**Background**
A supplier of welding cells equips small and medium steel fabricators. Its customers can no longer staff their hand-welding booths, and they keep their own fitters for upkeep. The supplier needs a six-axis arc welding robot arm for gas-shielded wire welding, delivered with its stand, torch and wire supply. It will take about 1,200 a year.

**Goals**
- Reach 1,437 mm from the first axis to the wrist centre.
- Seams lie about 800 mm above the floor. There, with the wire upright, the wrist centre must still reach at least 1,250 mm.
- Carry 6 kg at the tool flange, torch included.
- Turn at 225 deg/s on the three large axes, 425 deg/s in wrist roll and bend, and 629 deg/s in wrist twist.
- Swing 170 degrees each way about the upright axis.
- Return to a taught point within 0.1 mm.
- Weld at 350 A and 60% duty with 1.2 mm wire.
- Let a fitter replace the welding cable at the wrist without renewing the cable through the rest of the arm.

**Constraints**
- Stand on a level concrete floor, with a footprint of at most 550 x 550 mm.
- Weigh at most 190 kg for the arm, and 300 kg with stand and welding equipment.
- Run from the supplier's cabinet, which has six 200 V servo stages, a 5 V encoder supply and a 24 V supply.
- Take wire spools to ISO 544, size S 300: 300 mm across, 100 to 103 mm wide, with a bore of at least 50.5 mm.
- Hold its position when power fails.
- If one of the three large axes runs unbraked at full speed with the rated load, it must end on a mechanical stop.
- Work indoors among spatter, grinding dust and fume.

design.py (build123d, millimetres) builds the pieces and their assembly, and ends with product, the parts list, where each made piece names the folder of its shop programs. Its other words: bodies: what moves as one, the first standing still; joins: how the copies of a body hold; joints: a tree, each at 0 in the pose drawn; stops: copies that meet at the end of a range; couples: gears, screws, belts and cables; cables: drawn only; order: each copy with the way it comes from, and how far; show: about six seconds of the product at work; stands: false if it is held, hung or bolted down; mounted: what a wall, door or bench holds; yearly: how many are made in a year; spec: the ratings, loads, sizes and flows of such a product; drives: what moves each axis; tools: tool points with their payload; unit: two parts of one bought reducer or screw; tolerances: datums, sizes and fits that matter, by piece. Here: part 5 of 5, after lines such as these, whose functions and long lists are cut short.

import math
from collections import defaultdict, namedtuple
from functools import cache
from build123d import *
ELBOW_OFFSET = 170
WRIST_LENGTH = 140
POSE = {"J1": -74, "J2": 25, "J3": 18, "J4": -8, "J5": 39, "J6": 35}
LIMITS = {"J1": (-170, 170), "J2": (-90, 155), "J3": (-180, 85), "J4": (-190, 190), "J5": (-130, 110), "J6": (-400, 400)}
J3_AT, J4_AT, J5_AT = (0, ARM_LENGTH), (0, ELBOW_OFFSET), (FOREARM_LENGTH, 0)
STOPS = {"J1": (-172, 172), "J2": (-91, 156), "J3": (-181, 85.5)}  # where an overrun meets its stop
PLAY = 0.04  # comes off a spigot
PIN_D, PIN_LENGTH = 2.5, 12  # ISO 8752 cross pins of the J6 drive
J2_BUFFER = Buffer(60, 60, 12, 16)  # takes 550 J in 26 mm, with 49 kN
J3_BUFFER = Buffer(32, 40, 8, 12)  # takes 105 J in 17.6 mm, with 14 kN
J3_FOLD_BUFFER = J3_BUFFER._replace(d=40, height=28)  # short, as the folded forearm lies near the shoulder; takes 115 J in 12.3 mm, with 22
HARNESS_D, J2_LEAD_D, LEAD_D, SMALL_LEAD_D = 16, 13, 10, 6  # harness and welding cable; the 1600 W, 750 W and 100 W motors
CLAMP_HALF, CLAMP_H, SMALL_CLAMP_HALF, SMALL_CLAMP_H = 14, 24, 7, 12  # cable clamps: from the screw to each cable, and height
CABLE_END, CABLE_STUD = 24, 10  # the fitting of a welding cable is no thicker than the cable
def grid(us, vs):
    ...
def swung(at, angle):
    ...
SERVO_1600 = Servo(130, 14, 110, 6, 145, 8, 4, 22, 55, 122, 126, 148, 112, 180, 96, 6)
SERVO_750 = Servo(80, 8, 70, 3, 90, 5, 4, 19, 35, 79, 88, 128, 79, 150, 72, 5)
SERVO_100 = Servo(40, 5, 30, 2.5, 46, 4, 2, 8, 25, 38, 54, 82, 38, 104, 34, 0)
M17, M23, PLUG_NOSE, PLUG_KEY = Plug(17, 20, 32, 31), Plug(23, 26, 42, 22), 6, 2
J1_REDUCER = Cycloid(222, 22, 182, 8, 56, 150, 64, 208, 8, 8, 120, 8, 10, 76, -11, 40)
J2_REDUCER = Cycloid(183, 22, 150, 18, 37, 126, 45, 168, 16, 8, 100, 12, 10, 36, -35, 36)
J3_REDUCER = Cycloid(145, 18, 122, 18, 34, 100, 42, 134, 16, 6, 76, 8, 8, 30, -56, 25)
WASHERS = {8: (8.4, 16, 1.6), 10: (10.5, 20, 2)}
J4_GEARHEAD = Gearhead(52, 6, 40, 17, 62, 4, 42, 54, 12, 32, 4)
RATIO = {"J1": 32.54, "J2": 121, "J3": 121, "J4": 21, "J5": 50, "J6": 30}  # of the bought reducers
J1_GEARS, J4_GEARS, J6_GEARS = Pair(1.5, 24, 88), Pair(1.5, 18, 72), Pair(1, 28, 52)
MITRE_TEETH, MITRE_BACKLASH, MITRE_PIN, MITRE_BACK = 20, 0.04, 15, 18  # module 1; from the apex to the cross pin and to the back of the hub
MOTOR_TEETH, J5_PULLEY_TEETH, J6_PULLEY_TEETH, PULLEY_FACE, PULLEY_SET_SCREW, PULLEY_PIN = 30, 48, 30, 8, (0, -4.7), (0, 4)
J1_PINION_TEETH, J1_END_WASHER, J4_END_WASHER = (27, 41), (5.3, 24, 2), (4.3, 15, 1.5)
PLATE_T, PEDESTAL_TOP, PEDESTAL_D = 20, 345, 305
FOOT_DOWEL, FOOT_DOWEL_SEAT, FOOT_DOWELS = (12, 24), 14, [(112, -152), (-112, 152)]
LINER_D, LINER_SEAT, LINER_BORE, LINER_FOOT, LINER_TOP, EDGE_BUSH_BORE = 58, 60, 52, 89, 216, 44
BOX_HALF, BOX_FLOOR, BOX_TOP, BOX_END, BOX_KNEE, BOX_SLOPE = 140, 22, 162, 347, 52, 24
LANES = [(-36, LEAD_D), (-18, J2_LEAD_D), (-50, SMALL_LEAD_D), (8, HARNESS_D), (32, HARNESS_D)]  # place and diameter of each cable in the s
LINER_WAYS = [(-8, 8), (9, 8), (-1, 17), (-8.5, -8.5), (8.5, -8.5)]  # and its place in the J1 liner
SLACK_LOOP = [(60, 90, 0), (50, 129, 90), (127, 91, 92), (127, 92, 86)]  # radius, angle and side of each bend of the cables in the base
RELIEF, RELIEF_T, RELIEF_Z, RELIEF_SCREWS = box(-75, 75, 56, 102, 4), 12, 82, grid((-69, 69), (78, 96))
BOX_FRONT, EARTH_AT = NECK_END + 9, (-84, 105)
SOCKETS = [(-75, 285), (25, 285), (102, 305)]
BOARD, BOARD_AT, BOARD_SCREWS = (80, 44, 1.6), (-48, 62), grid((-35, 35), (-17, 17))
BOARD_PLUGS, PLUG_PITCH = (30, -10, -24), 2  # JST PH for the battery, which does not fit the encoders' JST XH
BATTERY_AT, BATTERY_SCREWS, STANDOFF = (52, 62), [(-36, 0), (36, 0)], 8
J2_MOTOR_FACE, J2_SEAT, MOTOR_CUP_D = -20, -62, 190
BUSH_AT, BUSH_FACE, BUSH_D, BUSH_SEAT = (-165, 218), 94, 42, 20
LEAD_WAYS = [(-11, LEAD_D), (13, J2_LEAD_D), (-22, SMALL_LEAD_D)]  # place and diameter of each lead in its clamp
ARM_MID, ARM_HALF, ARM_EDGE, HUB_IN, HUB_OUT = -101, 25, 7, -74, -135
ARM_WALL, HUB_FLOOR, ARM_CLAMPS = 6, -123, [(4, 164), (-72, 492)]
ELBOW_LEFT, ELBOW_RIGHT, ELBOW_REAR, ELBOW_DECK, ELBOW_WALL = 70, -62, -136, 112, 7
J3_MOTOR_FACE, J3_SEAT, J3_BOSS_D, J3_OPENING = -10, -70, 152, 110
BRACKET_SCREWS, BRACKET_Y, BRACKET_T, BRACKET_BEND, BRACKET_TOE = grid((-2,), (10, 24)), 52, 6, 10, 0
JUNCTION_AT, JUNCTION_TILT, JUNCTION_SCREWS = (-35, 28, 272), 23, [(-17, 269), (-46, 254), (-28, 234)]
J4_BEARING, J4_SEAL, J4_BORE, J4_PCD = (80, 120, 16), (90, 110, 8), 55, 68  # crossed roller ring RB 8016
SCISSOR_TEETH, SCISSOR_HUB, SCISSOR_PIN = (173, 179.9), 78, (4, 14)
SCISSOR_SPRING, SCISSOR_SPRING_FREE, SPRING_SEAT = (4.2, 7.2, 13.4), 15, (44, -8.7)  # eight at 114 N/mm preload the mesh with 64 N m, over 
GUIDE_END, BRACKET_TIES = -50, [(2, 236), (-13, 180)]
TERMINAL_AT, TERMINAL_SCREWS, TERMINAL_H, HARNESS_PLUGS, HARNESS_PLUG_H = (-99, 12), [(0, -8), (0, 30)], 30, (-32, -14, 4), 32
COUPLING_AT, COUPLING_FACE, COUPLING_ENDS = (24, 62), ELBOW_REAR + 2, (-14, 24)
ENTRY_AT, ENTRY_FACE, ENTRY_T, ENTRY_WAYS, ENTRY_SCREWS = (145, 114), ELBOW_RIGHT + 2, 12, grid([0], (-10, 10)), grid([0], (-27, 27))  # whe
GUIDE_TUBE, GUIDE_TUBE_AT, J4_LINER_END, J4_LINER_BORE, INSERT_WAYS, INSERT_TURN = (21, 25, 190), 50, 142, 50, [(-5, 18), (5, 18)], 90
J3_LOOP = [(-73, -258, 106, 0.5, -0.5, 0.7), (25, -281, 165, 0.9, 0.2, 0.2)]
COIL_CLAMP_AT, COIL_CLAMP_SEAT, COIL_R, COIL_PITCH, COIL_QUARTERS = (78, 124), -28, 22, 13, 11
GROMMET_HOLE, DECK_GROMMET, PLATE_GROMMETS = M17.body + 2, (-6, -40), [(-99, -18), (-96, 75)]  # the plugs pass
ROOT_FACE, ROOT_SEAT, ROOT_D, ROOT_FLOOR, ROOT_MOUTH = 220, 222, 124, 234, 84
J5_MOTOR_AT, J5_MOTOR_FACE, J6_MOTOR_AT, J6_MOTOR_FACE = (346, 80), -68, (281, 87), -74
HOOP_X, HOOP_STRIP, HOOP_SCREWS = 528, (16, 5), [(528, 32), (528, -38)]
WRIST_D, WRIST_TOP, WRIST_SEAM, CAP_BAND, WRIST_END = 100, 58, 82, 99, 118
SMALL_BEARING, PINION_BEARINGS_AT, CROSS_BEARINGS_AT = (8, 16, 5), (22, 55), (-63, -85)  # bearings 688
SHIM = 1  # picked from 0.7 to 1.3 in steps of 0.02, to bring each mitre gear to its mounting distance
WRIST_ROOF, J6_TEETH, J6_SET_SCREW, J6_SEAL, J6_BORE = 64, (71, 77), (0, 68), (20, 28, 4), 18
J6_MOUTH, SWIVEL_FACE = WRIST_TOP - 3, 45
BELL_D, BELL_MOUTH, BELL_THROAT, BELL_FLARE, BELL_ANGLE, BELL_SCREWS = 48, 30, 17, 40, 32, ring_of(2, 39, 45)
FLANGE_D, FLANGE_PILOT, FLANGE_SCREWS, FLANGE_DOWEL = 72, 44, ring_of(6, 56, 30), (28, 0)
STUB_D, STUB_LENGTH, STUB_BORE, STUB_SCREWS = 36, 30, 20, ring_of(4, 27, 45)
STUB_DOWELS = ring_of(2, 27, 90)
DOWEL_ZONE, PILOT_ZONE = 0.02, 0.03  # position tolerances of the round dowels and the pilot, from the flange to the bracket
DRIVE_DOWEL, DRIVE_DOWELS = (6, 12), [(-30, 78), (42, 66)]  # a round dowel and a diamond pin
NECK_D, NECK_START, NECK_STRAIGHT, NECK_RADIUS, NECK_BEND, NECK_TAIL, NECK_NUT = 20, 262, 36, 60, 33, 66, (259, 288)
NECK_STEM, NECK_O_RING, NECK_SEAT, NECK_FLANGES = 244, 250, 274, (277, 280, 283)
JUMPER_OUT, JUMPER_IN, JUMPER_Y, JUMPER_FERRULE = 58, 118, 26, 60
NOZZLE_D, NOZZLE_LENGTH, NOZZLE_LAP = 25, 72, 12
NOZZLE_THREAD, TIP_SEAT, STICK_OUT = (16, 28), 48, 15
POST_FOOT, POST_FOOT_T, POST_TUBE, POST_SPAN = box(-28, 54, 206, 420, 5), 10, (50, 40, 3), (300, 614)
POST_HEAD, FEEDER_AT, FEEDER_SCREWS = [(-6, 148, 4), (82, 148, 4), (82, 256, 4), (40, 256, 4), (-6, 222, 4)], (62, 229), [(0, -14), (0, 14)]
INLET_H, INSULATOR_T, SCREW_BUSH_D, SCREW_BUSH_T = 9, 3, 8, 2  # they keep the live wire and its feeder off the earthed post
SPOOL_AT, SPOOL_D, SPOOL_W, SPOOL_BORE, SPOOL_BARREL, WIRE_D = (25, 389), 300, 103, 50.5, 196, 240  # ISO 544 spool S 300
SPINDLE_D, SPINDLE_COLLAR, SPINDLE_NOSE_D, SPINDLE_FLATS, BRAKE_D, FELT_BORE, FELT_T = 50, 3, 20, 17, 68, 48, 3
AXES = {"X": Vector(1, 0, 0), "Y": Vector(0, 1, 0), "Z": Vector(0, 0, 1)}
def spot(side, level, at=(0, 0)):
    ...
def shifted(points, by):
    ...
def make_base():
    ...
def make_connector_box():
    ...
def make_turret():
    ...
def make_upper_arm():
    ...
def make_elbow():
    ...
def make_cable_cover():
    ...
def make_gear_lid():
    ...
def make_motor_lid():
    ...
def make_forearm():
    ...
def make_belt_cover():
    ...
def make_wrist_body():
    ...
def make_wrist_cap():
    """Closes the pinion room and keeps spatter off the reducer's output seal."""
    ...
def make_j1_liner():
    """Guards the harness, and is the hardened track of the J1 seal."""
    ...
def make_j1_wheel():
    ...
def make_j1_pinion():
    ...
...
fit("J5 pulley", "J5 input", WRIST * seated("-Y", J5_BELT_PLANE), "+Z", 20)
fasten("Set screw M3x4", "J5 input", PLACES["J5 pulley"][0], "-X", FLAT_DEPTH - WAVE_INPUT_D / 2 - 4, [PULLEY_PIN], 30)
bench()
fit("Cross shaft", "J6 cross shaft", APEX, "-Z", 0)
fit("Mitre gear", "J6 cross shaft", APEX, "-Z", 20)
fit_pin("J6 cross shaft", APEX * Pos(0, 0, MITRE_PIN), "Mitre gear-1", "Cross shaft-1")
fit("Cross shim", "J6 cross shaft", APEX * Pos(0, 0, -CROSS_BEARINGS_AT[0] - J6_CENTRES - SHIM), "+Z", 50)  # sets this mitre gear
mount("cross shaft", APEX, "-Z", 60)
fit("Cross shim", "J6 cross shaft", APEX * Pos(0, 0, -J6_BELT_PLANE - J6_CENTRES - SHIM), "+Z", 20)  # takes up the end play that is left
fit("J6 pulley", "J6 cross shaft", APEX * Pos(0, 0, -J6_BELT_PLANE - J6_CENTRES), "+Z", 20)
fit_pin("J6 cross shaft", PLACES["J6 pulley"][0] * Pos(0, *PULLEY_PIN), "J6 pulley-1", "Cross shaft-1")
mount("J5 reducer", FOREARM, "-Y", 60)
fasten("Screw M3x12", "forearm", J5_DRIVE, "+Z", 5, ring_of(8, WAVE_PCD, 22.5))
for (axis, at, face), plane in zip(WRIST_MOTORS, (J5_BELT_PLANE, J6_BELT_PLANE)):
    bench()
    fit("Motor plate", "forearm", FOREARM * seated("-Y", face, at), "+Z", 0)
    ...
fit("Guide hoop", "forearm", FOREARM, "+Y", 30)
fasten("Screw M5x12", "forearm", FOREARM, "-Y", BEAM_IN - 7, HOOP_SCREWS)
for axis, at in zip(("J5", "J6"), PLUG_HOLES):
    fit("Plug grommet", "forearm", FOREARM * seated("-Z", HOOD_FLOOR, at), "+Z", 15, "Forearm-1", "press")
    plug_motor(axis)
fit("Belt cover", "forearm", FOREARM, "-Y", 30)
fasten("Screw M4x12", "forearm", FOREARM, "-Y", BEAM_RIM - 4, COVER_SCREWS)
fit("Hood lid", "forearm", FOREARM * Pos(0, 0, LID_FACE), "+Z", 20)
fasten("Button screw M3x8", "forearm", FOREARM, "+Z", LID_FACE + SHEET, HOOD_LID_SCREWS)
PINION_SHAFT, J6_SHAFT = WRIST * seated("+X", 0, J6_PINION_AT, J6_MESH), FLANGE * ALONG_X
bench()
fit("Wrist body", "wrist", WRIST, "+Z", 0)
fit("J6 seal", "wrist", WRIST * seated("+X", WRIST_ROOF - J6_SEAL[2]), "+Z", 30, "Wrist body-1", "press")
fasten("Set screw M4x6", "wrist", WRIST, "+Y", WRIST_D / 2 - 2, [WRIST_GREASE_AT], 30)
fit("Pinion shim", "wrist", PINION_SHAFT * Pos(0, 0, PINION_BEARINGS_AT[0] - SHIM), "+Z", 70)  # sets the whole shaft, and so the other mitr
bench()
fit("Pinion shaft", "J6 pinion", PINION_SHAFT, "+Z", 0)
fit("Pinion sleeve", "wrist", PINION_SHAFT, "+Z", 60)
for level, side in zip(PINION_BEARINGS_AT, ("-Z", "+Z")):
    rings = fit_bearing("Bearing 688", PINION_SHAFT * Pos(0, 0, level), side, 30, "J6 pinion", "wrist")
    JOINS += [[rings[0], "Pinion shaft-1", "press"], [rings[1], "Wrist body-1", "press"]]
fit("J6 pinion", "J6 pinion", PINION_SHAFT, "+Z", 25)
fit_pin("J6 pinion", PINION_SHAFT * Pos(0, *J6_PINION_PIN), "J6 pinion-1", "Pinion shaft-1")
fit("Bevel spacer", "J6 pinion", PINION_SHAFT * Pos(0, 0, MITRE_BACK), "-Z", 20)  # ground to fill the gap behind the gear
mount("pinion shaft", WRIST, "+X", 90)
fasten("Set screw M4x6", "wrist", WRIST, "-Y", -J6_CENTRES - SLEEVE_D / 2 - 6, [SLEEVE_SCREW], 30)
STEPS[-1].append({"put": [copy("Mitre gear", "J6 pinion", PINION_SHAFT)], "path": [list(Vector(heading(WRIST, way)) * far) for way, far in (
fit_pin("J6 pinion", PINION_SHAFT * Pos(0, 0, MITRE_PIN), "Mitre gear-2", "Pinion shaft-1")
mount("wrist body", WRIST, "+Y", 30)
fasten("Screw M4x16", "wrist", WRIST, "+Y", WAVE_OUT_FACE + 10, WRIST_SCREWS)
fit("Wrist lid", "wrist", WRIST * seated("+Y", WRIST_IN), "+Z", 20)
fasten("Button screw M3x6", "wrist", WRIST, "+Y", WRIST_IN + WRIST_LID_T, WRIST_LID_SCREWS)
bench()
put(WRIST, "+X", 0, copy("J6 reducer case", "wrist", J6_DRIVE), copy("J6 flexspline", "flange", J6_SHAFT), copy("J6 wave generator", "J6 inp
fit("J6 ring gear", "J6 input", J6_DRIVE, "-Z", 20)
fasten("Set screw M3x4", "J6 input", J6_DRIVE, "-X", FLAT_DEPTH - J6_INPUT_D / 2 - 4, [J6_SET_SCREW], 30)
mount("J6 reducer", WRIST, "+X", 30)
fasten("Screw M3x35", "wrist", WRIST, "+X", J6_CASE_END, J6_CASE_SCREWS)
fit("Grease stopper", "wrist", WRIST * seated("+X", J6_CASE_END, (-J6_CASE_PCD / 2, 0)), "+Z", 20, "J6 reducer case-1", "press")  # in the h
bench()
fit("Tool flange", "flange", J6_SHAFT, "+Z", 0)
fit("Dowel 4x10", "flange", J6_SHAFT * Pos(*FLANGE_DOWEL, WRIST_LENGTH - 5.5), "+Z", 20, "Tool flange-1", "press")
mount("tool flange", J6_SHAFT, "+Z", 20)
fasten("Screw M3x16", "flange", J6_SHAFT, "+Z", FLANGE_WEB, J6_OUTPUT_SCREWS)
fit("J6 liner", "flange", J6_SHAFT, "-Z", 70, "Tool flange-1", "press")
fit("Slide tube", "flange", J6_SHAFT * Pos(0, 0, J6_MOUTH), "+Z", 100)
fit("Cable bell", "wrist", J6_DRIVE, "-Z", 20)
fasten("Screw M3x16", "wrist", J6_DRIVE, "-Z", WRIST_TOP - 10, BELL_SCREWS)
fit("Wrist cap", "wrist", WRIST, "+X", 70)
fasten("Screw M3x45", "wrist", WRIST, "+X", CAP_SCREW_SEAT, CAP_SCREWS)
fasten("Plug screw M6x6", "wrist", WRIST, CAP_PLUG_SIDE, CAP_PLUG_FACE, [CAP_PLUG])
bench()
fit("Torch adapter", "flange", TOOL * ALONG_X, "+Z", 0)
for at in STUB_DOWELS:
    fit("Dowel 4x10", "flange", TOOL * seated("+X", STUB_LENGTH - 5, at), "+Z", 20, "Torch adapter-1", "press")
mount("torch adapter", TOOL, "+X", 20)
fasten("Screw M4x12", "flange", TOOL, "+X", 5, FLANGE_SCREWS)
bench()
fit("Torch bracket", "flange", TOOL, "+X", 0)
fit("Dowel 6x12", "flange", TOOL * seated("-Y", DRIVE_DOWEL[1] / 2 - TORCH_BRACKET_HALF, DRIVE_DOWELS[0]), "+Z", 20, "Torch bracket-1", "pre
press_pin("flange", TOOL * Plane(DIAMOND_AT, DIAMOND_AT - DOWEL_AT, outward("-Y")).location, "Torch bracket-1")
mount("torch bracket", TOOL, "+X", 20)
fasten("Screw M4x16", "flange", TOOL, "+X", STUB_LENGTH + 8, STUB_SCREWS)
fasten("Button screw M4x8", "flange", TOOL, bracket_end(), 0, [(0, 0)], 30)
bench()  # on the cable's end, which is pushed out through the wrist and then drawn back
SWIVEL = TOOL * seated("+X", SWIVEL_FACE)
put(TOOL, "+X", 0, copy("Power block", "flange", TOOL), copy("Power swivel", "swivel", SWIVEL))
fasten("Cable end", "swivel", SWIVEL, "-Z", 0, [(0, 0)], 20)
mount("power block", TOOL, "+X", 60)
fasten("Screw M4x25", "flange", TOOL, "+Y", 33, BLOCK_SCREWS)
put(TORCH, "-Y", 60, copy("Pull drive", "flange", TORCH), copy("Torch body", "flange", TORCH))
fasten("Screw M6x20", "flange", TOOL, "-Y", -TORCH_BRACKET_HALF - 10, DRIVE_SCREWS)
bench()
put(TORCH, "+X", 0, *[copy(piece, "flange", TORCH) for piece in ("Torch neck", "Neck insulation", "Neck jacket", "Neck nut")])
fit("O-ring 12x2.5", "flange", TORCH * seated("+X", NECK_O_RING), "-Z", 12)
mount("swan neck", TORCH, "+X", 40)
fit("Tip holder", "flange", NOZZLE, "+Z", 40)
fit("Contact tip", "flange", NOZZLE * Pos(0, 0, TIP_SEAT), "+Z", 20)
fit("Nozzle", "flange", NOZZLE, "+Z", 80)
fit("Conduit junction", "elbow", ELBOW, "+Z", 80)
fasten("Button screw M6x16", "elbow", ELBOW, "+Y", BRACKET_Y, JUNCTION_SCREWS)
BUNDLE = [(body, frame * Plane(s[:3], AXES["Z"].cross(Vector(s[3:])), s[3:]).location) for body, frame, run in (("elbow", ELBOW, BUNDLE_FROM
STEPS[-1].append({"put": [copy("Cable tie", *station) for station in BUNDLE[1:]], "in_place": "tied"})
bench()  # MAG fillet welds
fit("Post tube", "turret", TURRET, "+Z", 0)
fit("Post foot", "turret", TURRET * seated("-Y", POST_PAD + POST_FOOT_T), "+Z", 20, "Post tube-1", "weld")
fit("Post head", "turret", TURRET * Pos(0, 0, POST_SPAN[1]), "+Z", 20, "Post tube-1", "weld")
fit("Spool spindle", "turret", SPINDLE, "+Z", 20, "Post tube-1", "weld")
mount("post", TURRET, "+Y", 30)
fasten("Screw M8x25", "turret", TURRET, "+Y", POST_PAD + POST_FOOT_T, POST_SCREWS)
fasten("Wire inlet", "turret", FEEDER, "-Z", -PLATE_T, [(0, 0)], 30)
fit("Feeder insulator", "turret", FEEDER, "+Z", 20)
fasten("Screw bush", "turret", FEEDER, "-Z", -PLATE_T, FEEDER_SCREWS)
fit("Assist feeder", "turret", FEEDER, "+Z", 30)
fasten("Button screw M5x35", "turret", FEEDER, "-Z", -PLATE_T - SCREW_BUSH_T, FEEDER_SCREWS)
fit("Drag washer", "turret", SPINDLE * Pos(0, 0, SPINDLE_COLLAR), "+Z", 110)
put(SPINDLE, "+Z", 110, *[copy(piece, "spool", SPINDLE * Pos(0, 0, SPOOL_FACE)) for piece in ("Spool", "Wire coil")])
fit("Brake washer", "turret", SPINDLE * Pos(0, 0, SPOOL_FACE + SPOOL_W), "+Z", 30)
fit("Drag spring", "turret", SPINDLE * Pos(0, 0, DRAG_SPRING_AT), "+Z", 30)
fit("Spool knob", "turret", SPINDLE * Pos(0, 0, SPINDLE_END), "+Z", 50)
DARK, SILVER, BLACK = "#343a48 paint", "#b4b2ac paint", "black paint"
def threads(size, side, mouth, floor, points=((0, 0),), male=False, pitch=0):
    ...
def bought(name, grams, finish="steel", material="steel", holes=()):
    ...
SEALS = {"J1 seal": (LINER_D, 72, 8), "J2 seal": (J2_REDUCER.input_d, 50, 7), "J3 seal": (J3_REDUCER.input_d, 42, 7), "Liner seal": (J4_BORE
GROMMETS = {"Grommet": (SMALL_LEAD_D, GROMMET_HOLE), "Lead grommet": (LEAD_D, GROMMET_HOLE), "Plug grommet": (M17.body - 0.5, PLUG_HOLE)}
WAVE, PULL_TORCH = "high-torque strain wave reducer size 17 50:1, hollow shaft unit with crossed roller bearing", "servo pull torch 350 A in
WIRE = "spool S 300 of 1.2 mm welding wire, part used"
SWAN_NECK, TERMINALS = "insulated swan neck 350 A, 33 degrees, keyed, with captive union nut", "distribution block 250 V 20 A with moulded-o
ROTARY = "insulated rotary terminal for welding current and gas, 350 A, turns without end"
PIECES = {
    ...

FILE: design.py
    "Lead clamp": bought("two-part cable clamp for 13, 10 and 6 mm", 20, "black plastic", "PA6"), "Coil clamp": bought("two-part twin cable clamp 2 x 6 mm", 4, "black plastic", "PA6"),
    "Battery pack": bought("encoder battery pack, lithium thionyl chloride 3.6 V, not rechargeable", 50, "black plastic", "ABS"),
    "Terminal block": bought(TERMINALS, 90, "black plastic", "PBT-GF30 V0", threads(4, "Z", 0, 8, TERMINAL_SCREWS)), "Harness plug": bought(TERMINALS, 15, "black plastic", "PBT-GF30 V0"),
    "Conduit junction": bought("wire conduit junction with insulating liner and quick couplings", 420, BLACK, "aluminium", threads(6, "Y", BRACKET_Y - BRACKET_T, BRACKET_Y - BRACKET_T - 12, JUNCTION_SCREWS)),
    "Torch body": bought(PULL_TORCH, 1000, "#1c2028 plastic", "brass", threads(30, "X", NECK_SEAT, NECK_NUT[0], male=True)),
    "Torch neck": bought(SWAN_NECK, 190, "copper", "copper", threads(12, NECK_END_FACE, 0, -NOZZLE_LAP - 4)),
    "Neck insulation": bought(SWAN_NECK, 16, "#8a857c plastic", "PTFE"), "Neck jacket": bought(SWAN_NECK, 52, "#55504c nickel", "stainless steel 304"),
    "Neck nut": bought(SWAN_NECK, 18, "#1c2028 plastic", "bakelite", threads(30, "X", NECK_NUT[0], NECK_FLANGES[0])),
    "Pull drive": bought(PULL_TORCH, 900, "#a08c76 paint", "aluminium"),
    "Power block": bought(ROTARY, 220, "#1c2028 plastic", "brass"), "Power swivel": bought(ROTARY, 55, "#1c2028 plastic", "brass", threads(12, "Z", 0, CABLE_STUD + 3)),
    "Tip holder": bought("tip holder with gas diffuser and nozzle insulator", 30, "brass", "brass",
                         threads(6, "Z", TIP_SEAT, TIP_SEAT - 10) + threads(12, "Z", NOZZLE_LAP, 0, male=True) + threads(20, "Z", *NOZZLE_THREAD, male=True)),
    "Contact tip": bought("contact tip M6 for 1.2 mm wire", 10, "copper", "copper", threads(6, "Z", 0, -8, male=True)),
    "Spool": bought(WIRE, 800, "#e2cfae plastic", "ABS"), "Wire coil": bought(WIRE, 8500, "stainless steel"),
    "Drag washer": bought("felt friction washer 48 x 68", 2, "dark grey felt", "felt"),
    "Spool knob": bought("cupped star knob 72 with self-locking M10 stud", 90, "black plastic", "PA6", threads(10, "Z", 0, -24, male=True)),
    "Wire inlet": bought("insulating wire inlet guide M12 with ceramic eye", 6, "black plastic", "PA6", threads(12, "Z", 0, -PLATE_T, male=True)),
    "Feeder insulator": bought("insulating washer for the feeder's foot, 44 x 3", 6, "black plastic", "phenolic laminate"),
    "Screw bush": bought("insulating shoulder bush for M5", 1, "black plastic", "PA6-GF30"),
    "Assist feeder": bought("assist wire feeder 24 V 40 W with insulated rolls and wire path", 2900, "#24282e paint", "aluminium", threads(5, "Z", INSULATOR_T, 14.5, FEEDER_SCREWS)),
}


# ---------------------------------------------------------------- joints, drives and cables
def hinge(name, on, moves, frame, side, **more):
    return {"name": name, "type": "hinge", "on": on, "moves": moves, "at": point(frame), "axis": heading(frame, side), **more}


def main_axis(name, on, moves, frame, side):
    return hinge(name, on, moves, frame, side, range=[limit - POSE[name] for limit in LIMITS[name]])


STOP_PAIRS = {"J1": [["Stop dog-1", "Base-1"]] * 2, "J2": [["Upper arm-1", f"Buffer-{k}"] for k in (1, 2)], "J3": [[buffer, "Upper arm-1"] for buffer in ("J3 buffer-1", "J3 fold buffer-1")]}


def drive(axis, rated, peak, speed, **more):
    rotor = next(name for name in BODIES[axis + " rotor"] if name.startswith("Rotor"))
    return {"joint": axis, "by": [rotor.replace("Rotor", "Stator"), rotor], "rated": rated, "peak": peak, "speed": speed, "brake": True, **more}


def via(body, frame, *stations):
    """Stations of a cable, each (x, y, z, and the way that it runs there)."""
    return [[body, point(frame, s[:3]), heading(frame, s[3:])] for s in stations]


def plug(axis):
    _, motor, body, place = MOTORS[axis]
    face, size = motor_socket(motor)
    return via(body, place * face.location, (0, size.length, size.knee, 0, -1, 0) if axis in ANGLED else (0, 0, size.length, 0, 0, -1))


def bend(a, b):
    """Stations between two on the same link, which keep the bend near a true arc."""
    (body, *start), (other, *end) = a, b
    p, u, q, v = (Vector(w) for w in start + end)
    steps = math.ceil(u.get_angle(v) / 20) if body == other else 1
    handle = (q - p).length / 3 / math.cos(math.radians(u.get_angle(v) / 4)) ** 2
    arc = Edge.make_bezier(p, p + u * handle, q - v * handle, q)
    return [[body, list(arc @ (k / steps)), list(arc % (k / steps))] for k in range(1, steps)]


def cable(d, finish, *runs):
    stations = [station for run in runs for station in run]
    return {"d": d, "finish": finish, "through": stations[:1] + [station for a, b in zip(stations, stations[1:]) for station in bend(a, b) + [b]]}


def through_the_clamp(body, place, across, height=CLAMP_H):
    return via(body, place, (across, 0, height / 2, 0, 1, 0))

def slack_loop():
    """Places along the loop in the base, from the J1 liner to the neck; with it each cable has about 1 m to take the twist of J1."""
    places = [TURRET * Pos(0, 0, LINER_FOOT - 3)]
    for radius, angle, side in SLACK_LOOP:
        places.append(places[-1] * Rot(0, 0, side) * Pos(radius, 0, 0) * Rot(0, -angle, 0) * Pos(-radius, 0, 0) * Rot(0, 0, -side))
    return places


def up_the_base(socket, offset, lane):
    """From a socket through the strain relief and the neck, round the slack loop, and up the bushed J1 liner."""
    (u, v), across, way = shifted([SOCKETS[socket]], offset)[0], LANES[lane][0], LINER_WAYS[lane]
    return (via("base", BASE, (u, v, BOX_FLOOR + 10, 0, 0, 1), (across, BOX_FRONT + RELIEF_T, RELIEF_Z, 0, -1, 0), (across, BOX_FRONT, RELIEF_Z, 0, -1, 0))
            + [station for place in slack_loop()[::-1] for station in via("base", place, (*way, 0, 0, 0, 1))] + via("turret", TURRET, (*way, LINER_TOP - 14, 0, 0, 1)))


def to_the_turret(offset, lane, *stations):
    return up_the_base(0, offset, lane) + through_the_clamp("turret", LEAD_CLAMP, LEAD_WAYS[lane][0]) + via("turret", TURRET, *stations)


def along_the_arm(lane, corner):
    """Through the turret's clamp and bush, round the shoulder in a free loop, through the arm's clamps, and in a second loop to the elbow's entry."""
    (x0, z0), (x1, z1), y = *shifted(ARM_CLAMPS, (lane * CLAMP_HALF, 0)), HUB_OUT - CLAMP_H / 2
    bush_y, bush_z, way = BUSH_AT[0] - (HARNESS_D + 1) / 2 * lane, BUSH_AT[1], ENTRY_WAYS[lane < 0]
    loop = [(*(Vector(s[:3]) + AXES["Y"].cross(Vector(s[3:])).normalized() * 10 * lane), *s[3:]) for s in J3_LOOP]
    return (through_the_clamp("turret", HARNESS_CLAMP, lane * CLAMP_HALF)
            + via("turret", TURRET, corner, (BUSH_FACE - BUSH_SEAT / 2, bush_y, bush_z, 1, 0, 0), (BUSH_FACE + 34, bush_y, bush_z, 1, 0, 0), (262 + 10 * lane, -156 - 10 * lane, 340, 0.1, 0, 1))
            + via("upper arm", ARM, (x0, y, z0 - 10, 0, 0, 1), (x0, y, z0 + 10, 0, 0, 1), (x1, y, z1 - 10, 0, 0, 1), (x1, y, z1 + 10, 0, 0, 1))
            + via("elbow", ELBOW, *loop) + via("elbow", ENTRY, (*way, ENTRY_T, 0, 0, -1), (*way, 0, 0, 0, -1)))


def from_the_block(z):
    return TERMINAL_AT[0], ELBOW_LEFT - TERMINAL_H, z, 0, -1, 0


def to_the_wrist(axis, k, to_clamp, off_the_coil, to_plug):
    """From a clamp in the elbow in a slack coil round the guide tube, which J4 winds and unwinds by half a turn, and through both inserts."""
    lane, (y, z) = 2 * k - 1, swung(INSERT_WAYS[1 - k], INSERT_TURN)
    start, lead = COIL_CLAMP_AT[0] - 2 + lane * COIL_PITCH / 4, COIL_PITCH / (2 * math.pi * COIL_R)
    coil = [(start + n * COIL_PITCH / 4, *swung((-COIL_R, 0), -90 * n), lead, *swung((0, 1), -90 * n)) for n in range(COIL_QUARTERS + 1)]
    return (via("elbow", ELBOW, *to_clamp) + through_the_clamp("elbow", COIL_CLAMP, -lane * SMALL_CLAMP_HALF, SMALL_CLAMP_H) + via("elbow", ELBOW * Pos(0, *J4_AT), *coil)
            + via("forearm", FOREARM, off_the_coil, (J4_LINER_END, y, z, 1, 0, 0), (ROOT_FLOOR, y, z, 1, 0, 0), *to_plug) + plug(axis))


def through_the_plate(k):
    return [(*spot("Y", y, PLATE_GROMMETS[k]), 0, 1, 0) for y in (ELBOW_LEFT - 4, ELBOW_LEFT + 2)]


def over_the_forearm(across, up):
    """The tied bundle that arches from the junction to the top of the torch; it is 910 mm long, and J4 and J5 ask 860 mm at most."""
    return [station for body, place in BUNDLE for station in via(body, place, (across, up, 0, 0, 0, 1))]


# Rails, fused in the controller's cabinet, whose stop buttons and gate switch cut the drives and drop the brakes:
#   200 V three-phase from six servo stages, peak 15 A (J1, J3), 30 A (J2) and 3.5 A (J4 to J6); 24 V 3 A for the brakes; 5 V 1 A for the encoders.
#   Each motor has one hybrid lead for power, brake and encoder, with a plug of twelve contacts: M23 for 30 A on J2, M17 for 20 A on the others.
#   Those of J1 and J2 come from socket 1; those of J3 to J6 from the terminal block in the elbow, which the arm harness joins to socket 2.
#   Socket 1 has 26 contacts in use and socket 2 has 43. The harness is threaded from the box with its three plugs on, one after the other.
#   Earth comes on socket 1 to its own screw in the connector box, and in each motor's lead to the link that carries the motor.
#   3.6 V 1 mA from the battery pack through the fuse and diode of the battery board to both sockets keeps the encoders' turn counts.
#   24 V 4 A for the assist feeder (socket 1) and the pull drive (terminal block).
#   Welding current, 350 A at 60% duty, and shielding gas come from socket 3 in a 60 mm2 coaxial cable to the coupling on the elbow, and in a second one
#   to the swivel of the power block; the return is the work's earth lead. The wire is live back to the spool, and touches only insulators on its way.
RUBBER = "black rubber"
FAN_OUT, FAN_WAY = Vector(-88, -28, 58), (-0.5, 0, -0.9)
WIRE_FROM = spot("Y", 286, shifted([swung((WIRE_D / 2, 0), 22)], SPOOL_AT)[0])
WIRE_RUN = Vector(FEEDER_AT[0] + 3, FEEDER_AT[1] + 1, POST_SPAN[1] - INLET_H) - WIRE_FROM
CABLES = [
    cable(LEAD_D, RUBBER, to_the_turret((6, 0), 0, (56, 100, 310, -0.4, 0.5, 0.8), (-30, 104, 364, -1, -0.3, 0.1)), plug("J1")),
    cable(J2_LEAD_D, RUBBER, to_the_turret((22, 0), 1, (118, 47, 282, 0.8, 0.1, 0.6)), plug("J2")),
    cable(SMALL_LEAD_D, RUBBER, to_the_turret((-8, 0), 2, (34, 112, 300, -0.4, 0.5, 0.8), (-40, 190, 520, 0, 0.7, 1)), via("turret", FEEDER, (-116, 96, 36, -0.2, 0.2, 1), (-86, 98, 70, 1, 0, 0))),
    cable(HARNESS_D, RUBBER, up_the_base(1, (-10, 0), 3), along_the_arm(1, (19, -124, 228, 0.2, -0.95, -0.45)),
          via("elbow", ELBOW, (87, -1, 87, -1, 0.1, -0.4), (-30, -26, 90, -1, -0.1, -0.1), (*FAN_OUT, *FAN_WAY))),
    *[cable(7, RUBBER, via("elbow", ELBOW, (*(FAN_OUT + AXES["Y"] * across), *FAN_WAY)), via("elbow", BLOCK, (0, v, TERMINAL_H + HARNESS_PLUG_H, 0, 0, -1)))
      for across, v in zip((-4, 0, 4), HARNESS_PLUGS)],  # its cores fan out to the plugs
    cable(HARNESS_D, RUBBER, via("base", BASE, (*SOCKETS[2], BOX_FLOOR + 2, 0, 0, 1)), up_the_base(2, (0, 0), 4), along_the_arm(-1, (33, -106, 240, -0.05, -0.95, -0.3)),
          via("elbow", ELBOW, (98, 0, 117, -0.9, 0.4, -0.3), (10, 24, 70, -1, 0.1, -0.2)), via("elbow", COUPLING, (0, 0, COUPLING_ENDS[0] - CABLE_END, 0, 0, 1))),
    cable(HARNESS_D, RUBBER, via("elbow", COUPLING, (0, 0, COUPLING_ENDS[1] + CABLE_END, 0, 0, 1)),
          via("elbow", ELBOW, (-234, 22, 114, 0, -0.1, 1), (-182, 14, 166, 1, -0.1, 0), (GUIDE_END - 24, 0, ELBOW_OFFSET - 4, 1, 0, 0), (GUIDE_TUBE_AT, *J4_AT, 1, 0, 0)),
          via("forearm", FOREARM, (266, 0, 0, 1, 0, 0)), via("wrist", WRIST, (J6_MOUTH, 0, 0, 1, 0, 0)), via("swivel", SWIVEL, (0, 0, -CABLE_END, 0, 0, 1))),  # it slides to and from its loop behind the elbow
    cable(58, "#302826 leather", via("forearm", FOREARM, (266, 0, 0, 1, 0, 0), (HOOP_X, 0, 16, 1, 0, 0.06)), via("wrist", WRIST, (WRIST_TOP - 2, 0, 0, 1, 0, 0))),  # the welding cable's sleeve
    cable(18, "#55504c rubber", via("flange", TOOL, (JUMPER_OUT, JUMPER_Y, 44, 0.15, 0, 1)), via("flange", TORCH, (JUMPER_IN, JUMPER_Y - 10, -JUMPER_FERRULE, 0.15, 0, 1))),
    cable(LEAD_D, RUBBER, via("elbow", ELBOW, *through_the_plate(0), (-100, 109, -9, 0.4, 1.2, 0.5)), plug("J3")),
    cable(SMALL_LEAD_D, RUBBER, via("elbow", ELBOW, from_the_block(31), (-66, -38, 52, 0.6, -0.4, 0.6), (-30, -42, 76, 0.9, 0, 0.4), (*DECK_GROMMET, 108, 0, 0, 1), (*DECK_GROMMET, 116, 0, 0, 1), (2, -74, 212, 0, 0, 1)), plug("J4")),
    cable(SMALL_LEAD_D, RUBBER, to_the_wrist("J5", 1, [from_the_block(39), (-72, 6, 40, 0.9, -0.3, 0.1), (0, 2, 56, 1, 0, 0.1), (64, -8, 66, 0.8, -0.3, 0.5)],
                                             (124, -16, -14, 0.8, -0.5, 0.9), [(286, -37, 6, 0.9, -0.1, 0.4), (326, -32, 26, 0.9, 0.3, 0.3)])),
    cable(SMALL_LEAD_D, RUBBER, to_the_wrist("J6", 0, [from_the_block(47), (-72, 8, 48, 0.9, -0.3, 0.1), (0, 4, 70, 1, -0.1, 0.2), (57, -16, 78, 0.7, -0.3, 0.6)],
                                             (120, -21, -5, 0.7, -0.1, 0.8), [(270, -33, 14, 0.6, -0.2, 0.7)])),
    cable(16, RUBBER, over_the_forearm(0, 0), via("flange", TORCH, (-34, 0, 0, 1, 0, 0))),
    cable(SMALL_LEAD_D, RUBBER, via("elbow", ELBOW, (TERMINAL_AT[0], 45, TERMINAL_AT[1] + 42, 0, 0, 1), *through_the_plate(1), (-72, 98, 86, 0.9, 0, 0.4), (22, 58, 130, 0.7, -0.6, 0.4),
                                    (20, 41, 188, -0.6, 0, 0.8), (25, 38, 256, 0.5, 0, 0.9)),
          over_the_forearm(18, -8)[:1], over_the_forearm(11, -3)[1:], via("flange", TORCH, (-46, 14, -20, 0.6, 0, -0.8), (-1, 0, -98, 0.3, 0, -1))),
    cable(7, "#6e2018 plastic", over_the_forearm(-3, -11), via("flange", TORCH, (-34, -2, -7, 1, 0, 0))),
    # The wire conduit is 1.65 m long and spans 1.43 m at most, with J2 fully forward; its slack stands behind the elbow
    cable(11, "#b0241e plastic", via("turret", FEEDER, (0, 0, 352, 0.3, 0, 1), (78, -27, 440, 0.9, -0.3, 0.25), (204, -31, 423, 0.9, 0.2, -0.3)),
          via("elbow", ELBOW, (-17, 221, 49, 1, -0.25, -0.05), (72, 139, -29, 0, -0.65, -0.75), (-12, 55, -124, -0.85, -0.4, -0.35), (-160, 10, -118, -0.9, -0.2, 0.3),
              (-329, -41, -9, -0.6, -0.3, 0.7), (-370, -81, 155, 0.3, 0.12, 0.95), (-264, -17, 235, 0.9, 0.5, 0.05), (-92, 28, 248, 0.92, 0, 0.39))),
    cable(1.2, "steel", via("turret", TURRET, (*WIRE_FROM, *WIRE_RUN), (*(WIRE_FROM + WIRE_RUN), *WIRE_RUN)), via("turret", FEEDER, (0, 0, -PLATE_T, 0, 0, 1), (0, 0, 20, 0, 0, 1))),
    *[cable(1.3, finish, via("base", BATTERY, (-29, 4 - 8 * pin, 10, -1, 0, 0)), via("base", BOARD_PLACE, (42, 2 - 6 * pin, 22, -1, 0, 0), (BOARD_PLUGS[0], -PLUG_PITCH * pin, BOARD[2], 0, 0, -1)))
      for pin, finish in enumerate(("red plastic", RUBBER))],
    *[cable(3, RUBBER, via("base", BOARD_PLACE, (x, 0, BOARD[2], 0, 0, 1)), via("base", BASE, (SOCKETS[k][0] + 18, SOCKETS[k][1] + 12, BOX_FLOOR + 10, 0, 0, -1))) for k, x in enumerate(BOARD_PLUGS[1:])],
    cable(3.5, "#8fb020 plastic", via("base", BASE, (SOCKETS[0][0] - 26, SOCKETS[0][1] - 8, BOX_FLOOR + 10, 0, 0, 1), (EARTH_AT[0] - 8, BOX_FRONT + 24, 70, 0, -0.6, 0.8),
                                      (EARTH_AT[0], BOX_FRONT + 2, EARTH_AT[1] - 5, 0.2, -0.3, 1))),  # earth
    cable(4, "steel", via("flange", TORCH, (NECK_START, 0, 0, 1, 0, 0), (NECK_START + NECK_STRAIGHT, 0, 0, 1, 0, 0)),
          via("flange", NOZZLE, (0, 0, NOZZLE_LAP - NECK_TAIL, 0, 0, 1), (0, 0, TIP_SEAT - 8, 0, 0, 1))),  # the coiled wire liner of the neck
    cable(1.2, "steel", via("flange", NOZZLE, (0, 0, TIP_SEAT - 8, 0, 0, 1), (0, 0, NOZZLE_LENGTH + STICK_OUT, 0, 0, 1))),  # welding wire
    cable(6, "#55504c rubber", via("flange", TOOL, (62, 4, 20, 0, 0, 1)), via("flange", TORCH, (96, 4, -30, 0.05, 0, 1))),  # the thin hose beside the jumper
]


def in_position(d, side, level, points=((0, 0),), zone=DOWEL_ZONE):
    return [{"at": list(spot(side, level, at)), "d": d, "position": zone} for at in points]

def copies(piece, shape):
    return [place * shape for place in PLACES[piece]]


if __name__ == "__main__":
    assembly = Compound(children=[
        *copies("Floor plate", make_floor_plate()),  # Floor plate
        *copies("Pedestal tube", make_pedestal_tube()),  # Pedestal tube
        *copies("Pedestal top", make_pedestal_top()),  # Pedestal top
        *copies("Dowel 12x24", make_dowel(*FOOT_DOWEL)),  # Dowel 12x24
        *copies("Turret", make_turret()),  # Turret
        *copies("Cable bush", make_cable_bush()),  # Cable bush
        *copies("Set screw M4x6", make_set_screw(4, 6)),  # Set screw M4x6
        *copies("Grease nipple", make_grease_nipple()),  # Grease nipple
        *copies("Plug screw M6x6", make_button_screw(6, 6)),  # Plug screw M6x6
        *copies("J1 seal", make_lip_seal(*SEALS["J1 seal"])),  # J1 seal
        *copies("J1 reducer case", make_reducer_case(J1_REDUCER)),  # J1 reducer case
        *copies("J1 reducer carrier", make_reducer_carrier(J1_REDUCER)),  # J1 reducer carrier
        *copies("J1 centre gear", make_centre_gear()),  # J1 centre gear
        *copies("J1 wheel", make_j1_wheel()),  # J1 wheel
        *copies("Screw M5x20", make_cap_screw(5, 20)),  # Screw M5x20
        *copies("Screw M8x35", make_cap_screw(8, 35)),  # Screw M8x35
        *copies("Base", make_base()),  # Base
        *copies("Diamond pin", make_diamond_pin()),  # Diamond pin
        *copies("Screw M10x35", make_cap_screw(10, 35)),  # Screw M10x35
        *copies("J1 liner", make_j1_liner()),  # J1 liner
        *copies("Edge bush", make_edge_bush()),  # Edge bush
        *copies("Washer M16", make_ring(17, 30, 3)),  # Washer M16
        *copies("Bolt M16x60", make_foot_bolt()),  # Bolt M16x60
        *copies("Nut M16", make_foot_nut()),  # Nut M16
        *copies("Rotor 750 W", make_rotor(SERVO_750)),  # Rotor 750 W
        *copies("Stator 750 W", make_stator(SERVO_750)),  # Stator 750 W
        *copies("Brake 750 W", make_brake(SERVO_750)),  # Brake 750 W
        *copies("Encoder 750 W", make_encoder(SERVO_750)),  # Encoder 750 W
        *copies("J1 pinion", make_j1_pinion()),  # J1 pinion
        *copies("J1 end washer", make_ring(*J1_END_WASHER)),  # J1 end washer
        *copies("Button screw M5x16", make_button_screw(5, 16)),  # Button screw M5x16
        *copies("Screw M5x16", make_cap_screw(5, 16)),  # Screw M5x16
        *copies("Stop dog", make_stop_dog()),  # Stop dog
        *copies("Lead clamp", make_cable_clamp(LEAD_WAYS, CLAMP_H, 6)),  # Lead clamp
        *copies("Index plate", make_index_plate()),  # Index plate
        *copies("Button screw M3x8", make_button_screw(3, 8)),  # Button screw M3x8
        *copies("Buffer", make_buffer(J2_BUFFER)),  # Buffer
        *copies("Connector box", make_connector_box()),  # Connector box
        *copies("Screw M6x20", make_cap_screw(6, 20)),  # Screw M6x20
        *copies("Strain relief", make_strain_relief()),  # Strain relief
        *copies("Screw M4x20", make_cap_screw(4, 20)),  # Screw M4x20
        *copies("Earth lug", make_ring(5.3, 10, 1)),  # Earth lug
        *copies("Screw M5x8", make_cap_screw(5, 8)),  # Screw M5x8
        *copies("Panel socket", make_panel_socket()),  # Panel socket
        *copies("Screw M4x10", make_cap_screw(4, 10)),  # Screw M4x10
        *copies("Welding socket", make_welding_socket()),  # Welding socket
        *copies("Battery hatch", make_battery_hatch()),  # Battery hatch
        *copies("Standoff", make_ring(3, 4.2, STANDOFF)),  # Standoff
        *copies("Battery board", make_battery_board()),  # Battery board
        *copies("Screw M3x6", make_cap_screw(3, 6)),  # Screw M3x6
        *copies("Battery pack", make_battery_pack()),  # Battery pack
        *copies("J2 seal", make_lip_seal(*SEALS["J2 seal"])),  # J2 seal
        *copies("J2 reducer case", make_reducer_case(J2_REDUCER)),  # J2 reducer case
        *copies("J2 reducer carrier", make_reducer_carrier(J2_REDUCER)),  # J2 reducer carrier
        *copies("J2 input gear", make_input_gear(J2_REDUCER, SERVO_1600, J2_MOTOR_FACE - J2_SEAT)),  # J2 input gear
        *copies("Rotor 1600 W", make_rotor(SERVO_1600)),  # Rotor 1600 W
        *copies("Stator 1600 W", make_stator(SERVO_1600)),  # Stator 1600 W
        *copies("Brake 1600 W", make_brake(SERVO_1600)),  # Brake 1600 W
        *copies("Encoder 1600 W", make_encoder(SERVO_1600)),  # Encoder 1600 W
        *copies("Screw M8x25", make_cap_screw(8, 25)),  # Screw M8x25
        *copies("Angle plug M23", make_motor_plug(M23, True)),  # Angle plug M23
        *copies("Screw M6x35", make_cap_screw(6, 35)),  # Screw M6x35
        *copies("Upper arm", make_upper_arm()),  # Upper arm
        *copies("Washer M10", make_ring(*WASHERS[10])),  # Washer M10
        *copies("Cable clamp", make_cable_clamp(grid((-CLAMP_HALF, CLAMP_HALF), [HARNESS_D]), CLAMP_H, 6)),  # Cable clamp
        *copies("Elbow", make_elbow()),  # Elbow
        *copies("J3 seal", make_lip_seal(*SEALS["J3 seal"])),  # J3 seal
        *copies("J3 reducer case", make_reducer_case(J3_REDUCER)),  # J3 reducer case
        *copies("J3 reducer carrier", make_reducer_carrier(J3_REDUCER)),  # J3 reducer carrier
        *copies("J3 input gear", make_input_gear(J3_REDUCER, SERVO_750, J3_MOTOR_FACE - J3_SEAT)),  # J3 input gear
        *copies("Screw M6x30", make_cap_screw(6, 30)),  # Screw M6x30
        *copies("Screw M5x60", make_cap_screw(5, 60)),  # Screw M5x60
        *copies("J3 fold buffer", make_buffer(J3_FOLD_BUFFER)),  # J3 fold buffer
        *copies("J3 buffer", make_buffer(J3_BUFFER)),  # J3 buffer
        *copies("Washer M8", make_ring(*WASHERS[8])),  # Washer M8
        *copies("Screw M8x30", make_cap_screw(8, 30)),  # Screw M8x30
        *copies("Motor collar", make_motor_collar()),  # Motor collar
        *copies("Button screw M4x8", make_button_screw(4, 8)),  # Button screw M4x8
        *copies("Liner seal", make_lip_seal(*SEALS["Liner seal"])),  # Liner seal
        *copies("J4 shaft", make_j4_shaft()),  # J4 shaft
        *copies("J4 liner", make_j4_liner()),  # J4 liner
        *copies("J4 bearing inner ring", make_race(J4_BEARING, False)),  # J4 bearing inner ring
        *copies("J4 bearing outer ring", make_race(J4_BEARING, True)),  # J4 bearing outer ring
        *copies("J4 wheel", make_j4_wheel()),  # J4 wheel
        *copies("Scissor spring", make_ring(*SCISSOR_SPRING)),  # Scissor spring
        *copies("J4 scissor wheel", make_j4_scissor_wheel()),  # J4 scissor wheel
        *copies("Scissor pin", make_spring_pin(*SCISSOR_PIN)),  # Scissor pin
        *copies("J4 keeper", make_j4_keeper()),  # J4 keeper
        *copies("Screw M5x30", make_cap_screw(5, 30)),  # Screw M5x30
        *copies("J4 retainer", make_j4_retainer()),  # J4 retainer
        *copies("Screw M4x12", make_cap_screw(4, 12)),  # Screw M4x12
        *copies("J4 seal", make_lip_seal(*SEALS["J4 seal"])),  # J4 seal
        *copies("Conduit bracket", make_conduit_bracket()),  # Conduit bracket
        *copies("Screw M6x16", make_cap_screw(6, 16)),  # Screw M6x16
        *copies("J4 gearhead case", make_gearhead_case(J4_GEARHEAD)),  # J4 gearhead case
        *copies("J4 gearhead carrier", make_gearhead_carrier(J4_GEARHEAD)),  # J4 gearhead carrier
        *copies("J4 gearhead sun", make_gearhead_sun(J4_GEARHEAD)),  # J4 gearhead sun
        *copies("J4 pinion", make_j4_pinion()),  # J4 pinion
        *copies("J4 end washer", make_ring(*J4_END_WASHER)),  # J4 end washer
        *copies("Button screw M4x10", make_button_screw(4, 10)),  # Button screw M4x10
        *copies("Screw M4x16", make_cap_screw(4, 16)),  # Screw M4x16
        *copies("Rotor 100 W", make_rotor(SERVO_100)),  # Rotor 100 W
        *copies("Stator 100 W", make_stator(SERVO_100)),  # Stator 100 W
        *copies("Brake 100 W", make_brake(SERVO_100)),  # Brake 100 W
        *copies("Encoder 100 W", make_encoder(SERVO_100)),  # Encoder 100 W
        *copies("Motor plug", make_motor_plug(M17)),  # Motor plug
        *copies("Cable guide", make_cable_guide()),  # Cable guide
        *copies("Guide bush", make_guide_bush()),  # Guide bush

        *copies("Gear lid", make_gear_lid()),  # Gear lid
        *copies("Motor lid", make_motor_lid()),  # Motor lid
        *copies("Side plate", make_side_plate()),  # Side plate
        *copies("Welding coupling", make_welding_coupling()),  # Welding coupling
        *copies("Cable end", make_cable_end()),  # Cable end
        *copies("Grommet", make_grommet(*GROMMETS["Grommet"], 6)),  # Grommet
        *copies("Rear plate", make_rear_plate()),  # Rear plate
        *copies("Lead grommet", make_grommet(*GROMMETS["Lead grommet"], 6)),  # Lead grommet
        *copies("Terminal block", make_terminal_block()),  # Terminal block
        *copies("Harness plug", make_harness_plug()),  # Harness plug
        *copies("Cable entry", make_cable_entry()),  # Cable entry
        *copies("Coil clamp", make_cable_clamp(grid((-SMALL_CLAMP_HALF, SMALL_CLAMP_HALF), [SMALL_LEAD_D]), SMALL_CLAMP_H, 4)),  # Coil clamp
        *copies("Lead insert", make_lead_insert()),  # Lead insert
        *copies("Cable cover", make_cable_cover()),  # Cable cover
        *copies("Forearm", make_forearm()),  # Forearm
        *copies("Guide tube", make_ring(*GUIDE_TUBE)),  # Guide tube
        *copies("J5 reducer case", make_wave_case()),  # J5 reducer case
        *copies("J5 flexspline", make_flexspline()),  # J5 flexspline
        *copies("J5 wave generator", make_wave_generator()),  # J5 wave generator
        *copies("Bearing 688 inner ring", make_race(SMALL_BEARING, False)),  # Bearing 688 inner ring
        *copies("Bearing 688 outer ring", make_race(SMALL_BEARING, True)),  # Bearing 688 outer ring
        *copies("J5 pulley", make_j5_pulley()),  # J5 pulley
        *copies("Set screw M3x4", make_set_screw(3, 4)),  # Set screw M3x4
        *copies("Cross shaft", make_cross_shaft()),  # Cross shaft
        *copies("Mitre gear", make_mitre_gear()),  # Mitre gear
        *copies("Spring pin", make_spring_pin(PIN_D, PIN_LENGTH)),  # Spring pin
        *copies("Cross shim", make_ring(8.1, 10, SHIM)),  # Cross shim
        *copies("J6 pulley", make_j6_pulley()),  # J6 pulley
        *copies("Screw M3x12", make_cap_screw(3, 12)),  # Screw M3x12
        *copies("Motor plate", make_motor_plate()),  # Motor plate
        *copies("Motor pulley", make_motor_pulley()),  # Motor pulley
        *copies("J5 belt", make_belt(J5_MOTOR_AT, J5_PULLEY_TEETH)),  # J5 belt
        *copies("J6 belt", make_belt(J6_MOTOR_AT, J6_PULLEY_TEETH)),  # J6 belt
        *copies("Guide hoop", make_guide_hoop()),  # Guide hoop
        *copies("Screw M5x12", make_cap_screw(5, 12)),  # Screw M5x12
        *copies("Plug grommet", make_grommet(*GROMMETS["Plug grommet"], 6)),  # Plug grommet
        *copies("Angle plug M17", make_motor_plug(M17, True)),  # Angle plug M17
        *copies("Belt cover", make_belt_cover()),  # Belt cover
        *copies("Hood lid", make_hood_lid()),  # Hood lid
        *copies("Wrist body", make_wrist_body()),  # Wrist body
        *copies("J6 seal", make_lip_seal(*SEALS["J6 seal"])),  # J6 seal
        *copies("Pinion shim", make_ring(13, SLEEVE_D, SHIM)),  # Pinion shim
        *copies("Pinion shaft", make_pinion_shaft()),  # Pinion shaft
        *copies("Pinion sleeve", make_pinion_sleeve()),  # Pinion sleeve
        *copies("J6 pinion", make_j6_pinion()),  # J6 pinion
        *copies("Bevel spacer", make_ring(8.1, 10, PINION_BEARINGS_AT[0] - MITRE_BACK)),  # Bevel spacer
        *copies("Wrist lid", make_wrist_lid()),  # Wrist lid
        *copies("Button screw M3x6", make_button_screw(3, 6)),  # Button screw M3x6
        *copies("J6 reducer case", make_j6_reducer_case()),  # J6 reducer case
        *copies("J6 flexspline", make_j6_flexspline()),  # J6 flexspline
        *copies("J6 wave generator", make_j6_wave_generator()),  # J6 wave generator
        *copies("J6 ring gear", make_j6_ring_gear()),  # J6 ring gear
        *copies("Screw M3x35", make_cap_screw(3, 35)),  # Screw M3x35
        *copies("Grease stopper", make_grease_stopper()),  # Grease stopper
        *copies("Tool flange", make_tool_flange()),  # Tool flange
        *copies("Screw M3x16", make_cap_screw(3, 16)),  # Screw M3x16
        *copies("J6 liner", make_j6_liner()),  # J6 liner
        *copies("Slide tube", make_ring(BELL_THROAT, J6_BORE - PLAY, WRIST_LENGTH + SWIVEL_FACE - J6_MOUTH - 0.3)),  # Slide tube
        *copies("Cable bell", make_cable_bell()),  # Cable bell
        *copies("Wrist cap", make_wrist_cap()),  # Wrist cap
        *copies("Screw M3x45", make_cap_screw(3, 45)),  # Screw M3x45
        *copies("Dowel 4x10", make_dowel(4, 10)),  # Dowel 4x10
        *copies("Torch adapter", make_torch_adapter()),  # Torch adapter
        *copies("Torch bracket", make_torch_bracket()),  # Torch bracket
        *copies("Dowel 6x12", make_dowel(*DRIVE_DOWEL)),  # Dowel 6x12
        *copies("Power block", make_power_block()),  # Power block
        *copies("Power swivel", make_power_swivel()),  # Power swivel
        *copies("Screw M4x25", make_cap_screw(4, 25)),  # Screw M4x25
        *copies("Pull drive", make_pull_drive()),  # Pull drive
        *copies("Torch body", make_torch_body()),  # Torch body
        *copies("Torch neck", make_torch_neck()),  # Torch neck
        *copies("Neck insulation", make_neck_insulation()),  # Neck insulation
        *copies("Neck jacket", make_neck_jacket()),  # Neck jacket
        *copies("Neck nut", make_neck_nut()),  # Neck nut
        *copies("O-ring 12x2.5", make_o_ring(12, 2.5)),  # O-ring 12x2.5
        *copies("Tip holder", make_tip_holder()),  # Tip holder
        *copies("Contact tip", make_contact_tip()),  # Contact tip
        *copies("Nozzle", make_nozzle()),  # Nozzle
        *copies("Conduit junction", make_conduit_junction()),  # Conduit junction
        *copies("Button screw M6x16", make_button_screw(6, 16)),  # Button screw M6x16
        *copies("Cable tie", make_cable_tie()),  # Cable tie
        *copies("Post tube", make_post_tube()),  # Post tube
        *copies("Post foot", make_post_foot()),  # Post foot
        *copies("Post head", make_post_head()),  # Post head
        *copies("Spool spindle", make_spool_spindle()),  # Spool spindle
        *copies("Wire inlet", make_wire_inlet()),  # Wire inlet
        *copies("Feeder insulator", make_feeder_insulator()),  # Feeder insulator
        *copies("Screw bush", make_screw_bush()),  # Screw bush
        *copies("Assist feeder", make_feeder()),  # Assist feeder
        *copies("Button screw M5x35", make_button_screw(5, 35)),  # Button screw M5x35
        *copies("Drag washer", make_ring(FELT_BORE, BRAKE_D, FELT_T)),  # Drag washer
        *copies("Spool", make_spool()),  # Spool
        *copies("Wire coil", make_wire_coil()),  # Wire coil
        *copies("Brake washer", make_brake_washer()),  # Brake washer
        *copies("Drag spring", make_drag_spring()),  # Drag spring
        *copies("Spool knob", make_spool_knob()),  # Spool knob
    ])

product = {
    "name": "Six-axis arc welding robot",
    "yearly": 1200,
    "pieces": PIECES,

    "bodies": dict(BODIES),
    "joins": JOINS,
    # The ranges are those of the bare arm; the controller keeps the torch off the pedestal and its bundle from winding up
    "joints": [
        main_axis("J1", "base", "turret", TURRET, "+Z"),
        main_axis("J2", "turret", "upper arm", ARM, "+Y"),
        main_axis("J3", "upper arm", "elbow", ELBOW, "+Y"),
        main_axis("J4", "elbow", "forearm", FOREARM, "+X"),
        main_axis("J5", "forearm", "wrist", WRIST, "+Y"),
        main_axis("J6", "wrist", "flange", FLANGE, "+X"),
        hinge("J1 input", "turret", "J1 input", J1_DRIVE, "+Z"),
        hinge("J4 gearhead", "elbow", "J4 gearhead", J4_DRIVE, "+Z"),
        hinge("J5 input", "forearm", "J5 input", WRIST, "+Y"),
        hinge("J6 pinion", "wrist", "J6 pinion", PINION_SHAFT, "+Z"),
        hinge("J6 cross shaft", "wrist", "J6 cross shaft", WRIST, "+Y"),  # its bearings sit in the wave generator, on the same axis
        hinge("J6 input", "wrist", "J6 input", J6_DRIVE, "+Z"),
        *[hinge(axis + " rotor", body, axis + " rotor", place, "+Z") for axis, (_, _, body, place) in MOTORS.items()],
        hinge("spool", "turret", "spool", SPINDLE, "+Z", holds_by=["Brake washer-1", "Spool-1"]),
        hinge("swivel", "flange", "swivel", SWIVEL, "+Z"),
    ],
    "stops": [{"joint": axis, "at": limit - POSE[axis], "between": pair} for axis, pairs in STOP_PAIRS.items() for limit, pair in zip(STOPS[axis], pairs)],
    "couples": [
        {"follows": "J1 input", "drive": "J1", "ratio": RATIO["J1"], "between": ["J1 centre gear-1", "J1 reducer carrier-1"], "unit": True},
        {"follows": "J1 rotor", "drive": "J1 input", "ratio": -J1_GEARS.wheel / J1_GEARS.pinion, "between": ["J1 pinion-1", "J1 wheel-1"]},
        {"follows": "J2 rotor", "drive": "J2", "ratio": -RATIO["J2"], "between": ["J2 input gear-1", "J2 reducer carrier-1"], "unit": True},
        {"follows": "J3 rotor", "drive": "J3", "ratio": RATIO["J3"], "between": ["J3 input gear-1", "J3 reducer carrier-1"], "unit": True},
        {"follows": "J4 gearhead", "drive": "J4", "ratio": -J4_GEARS.wheel / J4_GEARS.pinion, "between": ["J4 pinion-1", "J4 wheel-1"]},
        {"follows": "J4 rotor", "drive": "J4 gearhead", "ratio": RATIO["J4"], "between": ["J4 gearhead sun-1", "J4 gearhead carrier-1"], "unit": True},
        {"follows": "J5 input", "drive": "J5", "ratio": -RATIO["J5"], "between": ["J5 wave generator-1", "J5 flexspline-1"], "unit": True},
        {"follows": "J5 rotor", "drive": "J5 input", "between": ["Motor pulley-1", "J5 pulley-1"], "belt": "J5 belt-1"},
        {"follows": "J6 input", "drive": "J6", "ratio": -RATIO["J6"], "between": ["J6 wave generator-1", "J6 flexspline-1"], "unit": True},
        {"follows": "J6 pinion", "drive": "J6 input", "ratio": -J6_GEARS.wheel / J6_GEARS.pinion, "between": ["J6 pinion-1", "J6 ring gear-1"]},
        {"follows": "J6 cross shaft", "drive": "J6 pinion", "ratio": 1, "between": ["Mitre gear-1", "Mitre gear-2"]},
        {"follows": "J6 rotor", "drive": "J6 cross shaft", "between": ["Motor pulley-2", "J6 pulley-1"], "belt": "J6 belt-1"},
    ],
    # Motor torque (2.4, 5.1 and 0.32 N m, three times that at peak) x ratio (119, 121, 121, 84, 80, 56) x 0.8 (J6, with four stages, 0.5),
    # or the rating of the reducer (J3; J5 and J6 at peak) where that is less; no motor passes 6000 rpm
    "drives": [drive("J1", 228, 680, 225), drive("J2", 490, 1470, 225), drive("J3", 167, 412, 225),
               drive("J4", 21.5, 60, 425), drive("J5", 20, 44, 425), drive("J6", 9, 22, 629, **{"with": "J5"})],
    "tools": [{"on": "Tool flange-1", "at": point(TOOL), "payload_kg": 6}],
    "tolerances": {"Tool flange": {"features": in_position(4, "Z", WRIST_LENGTH - 3, [FLANGE_DOWEL]) + in_position(FLANGE_PILOT, "Z", WRIST_LENGTH - 3, zone=PILOT_ZONE)},
                   "Torch adapter": {"features": in_position(4, "Z", 3, [FLANGE_DOWEL]) + in_position(FLANGE_PILOT - PLAY, "Z", -2, zone=PILOT_ZONE) + in_position(4, "Z", STUB_LENGTH - 3, STUB_DOWELS)},
                   "Torch bracket": {"features": in_position(4, "X", STUB_LENGTH + 3, STUB_DOWELS)}},
    "cables": CABLES,
    "order": STEPS[0],
    "show": [{"move": {"J2": -22, "J3": -12, "J5": 22}, "seconds": 1},
             {"move": {"J1": 75, "J2": -10, "J3": -30, "J4": 40, "J5": 10, "J6": -85, "swivel": 85}, "seconds": 1.4},
             {"move": {"J1": 38, "J2": 8, "J3": -12, "J4": -14, "J5": -4, "J6": 18, "swivel": -18}, "seconds": 1.2},
             {"move": {"J1": 0, "J2": 0, "J3": 0, "J4": 0, "J5": 0, "J6": 0, "swivel": 0, "spool": -200}, "seconds": 2.6, "steady": True}],
    "stands": False,
    "mounted": ["Floor plate-1"],
    "spec": {"grams": 260000,  # the arm's 170 kg, and by estimate 68 kg of pedestal and 22 kg of welding equipment
             "flows": [{"of": "shielding gas", "bar": 0.2, "in": point(TORCH, (JUMPER_IN, 0, 0)), "out": point(NOZZLE, (6.5, 0, NOZZLE_LENGTH - 3)), "bore": 2}]},
}
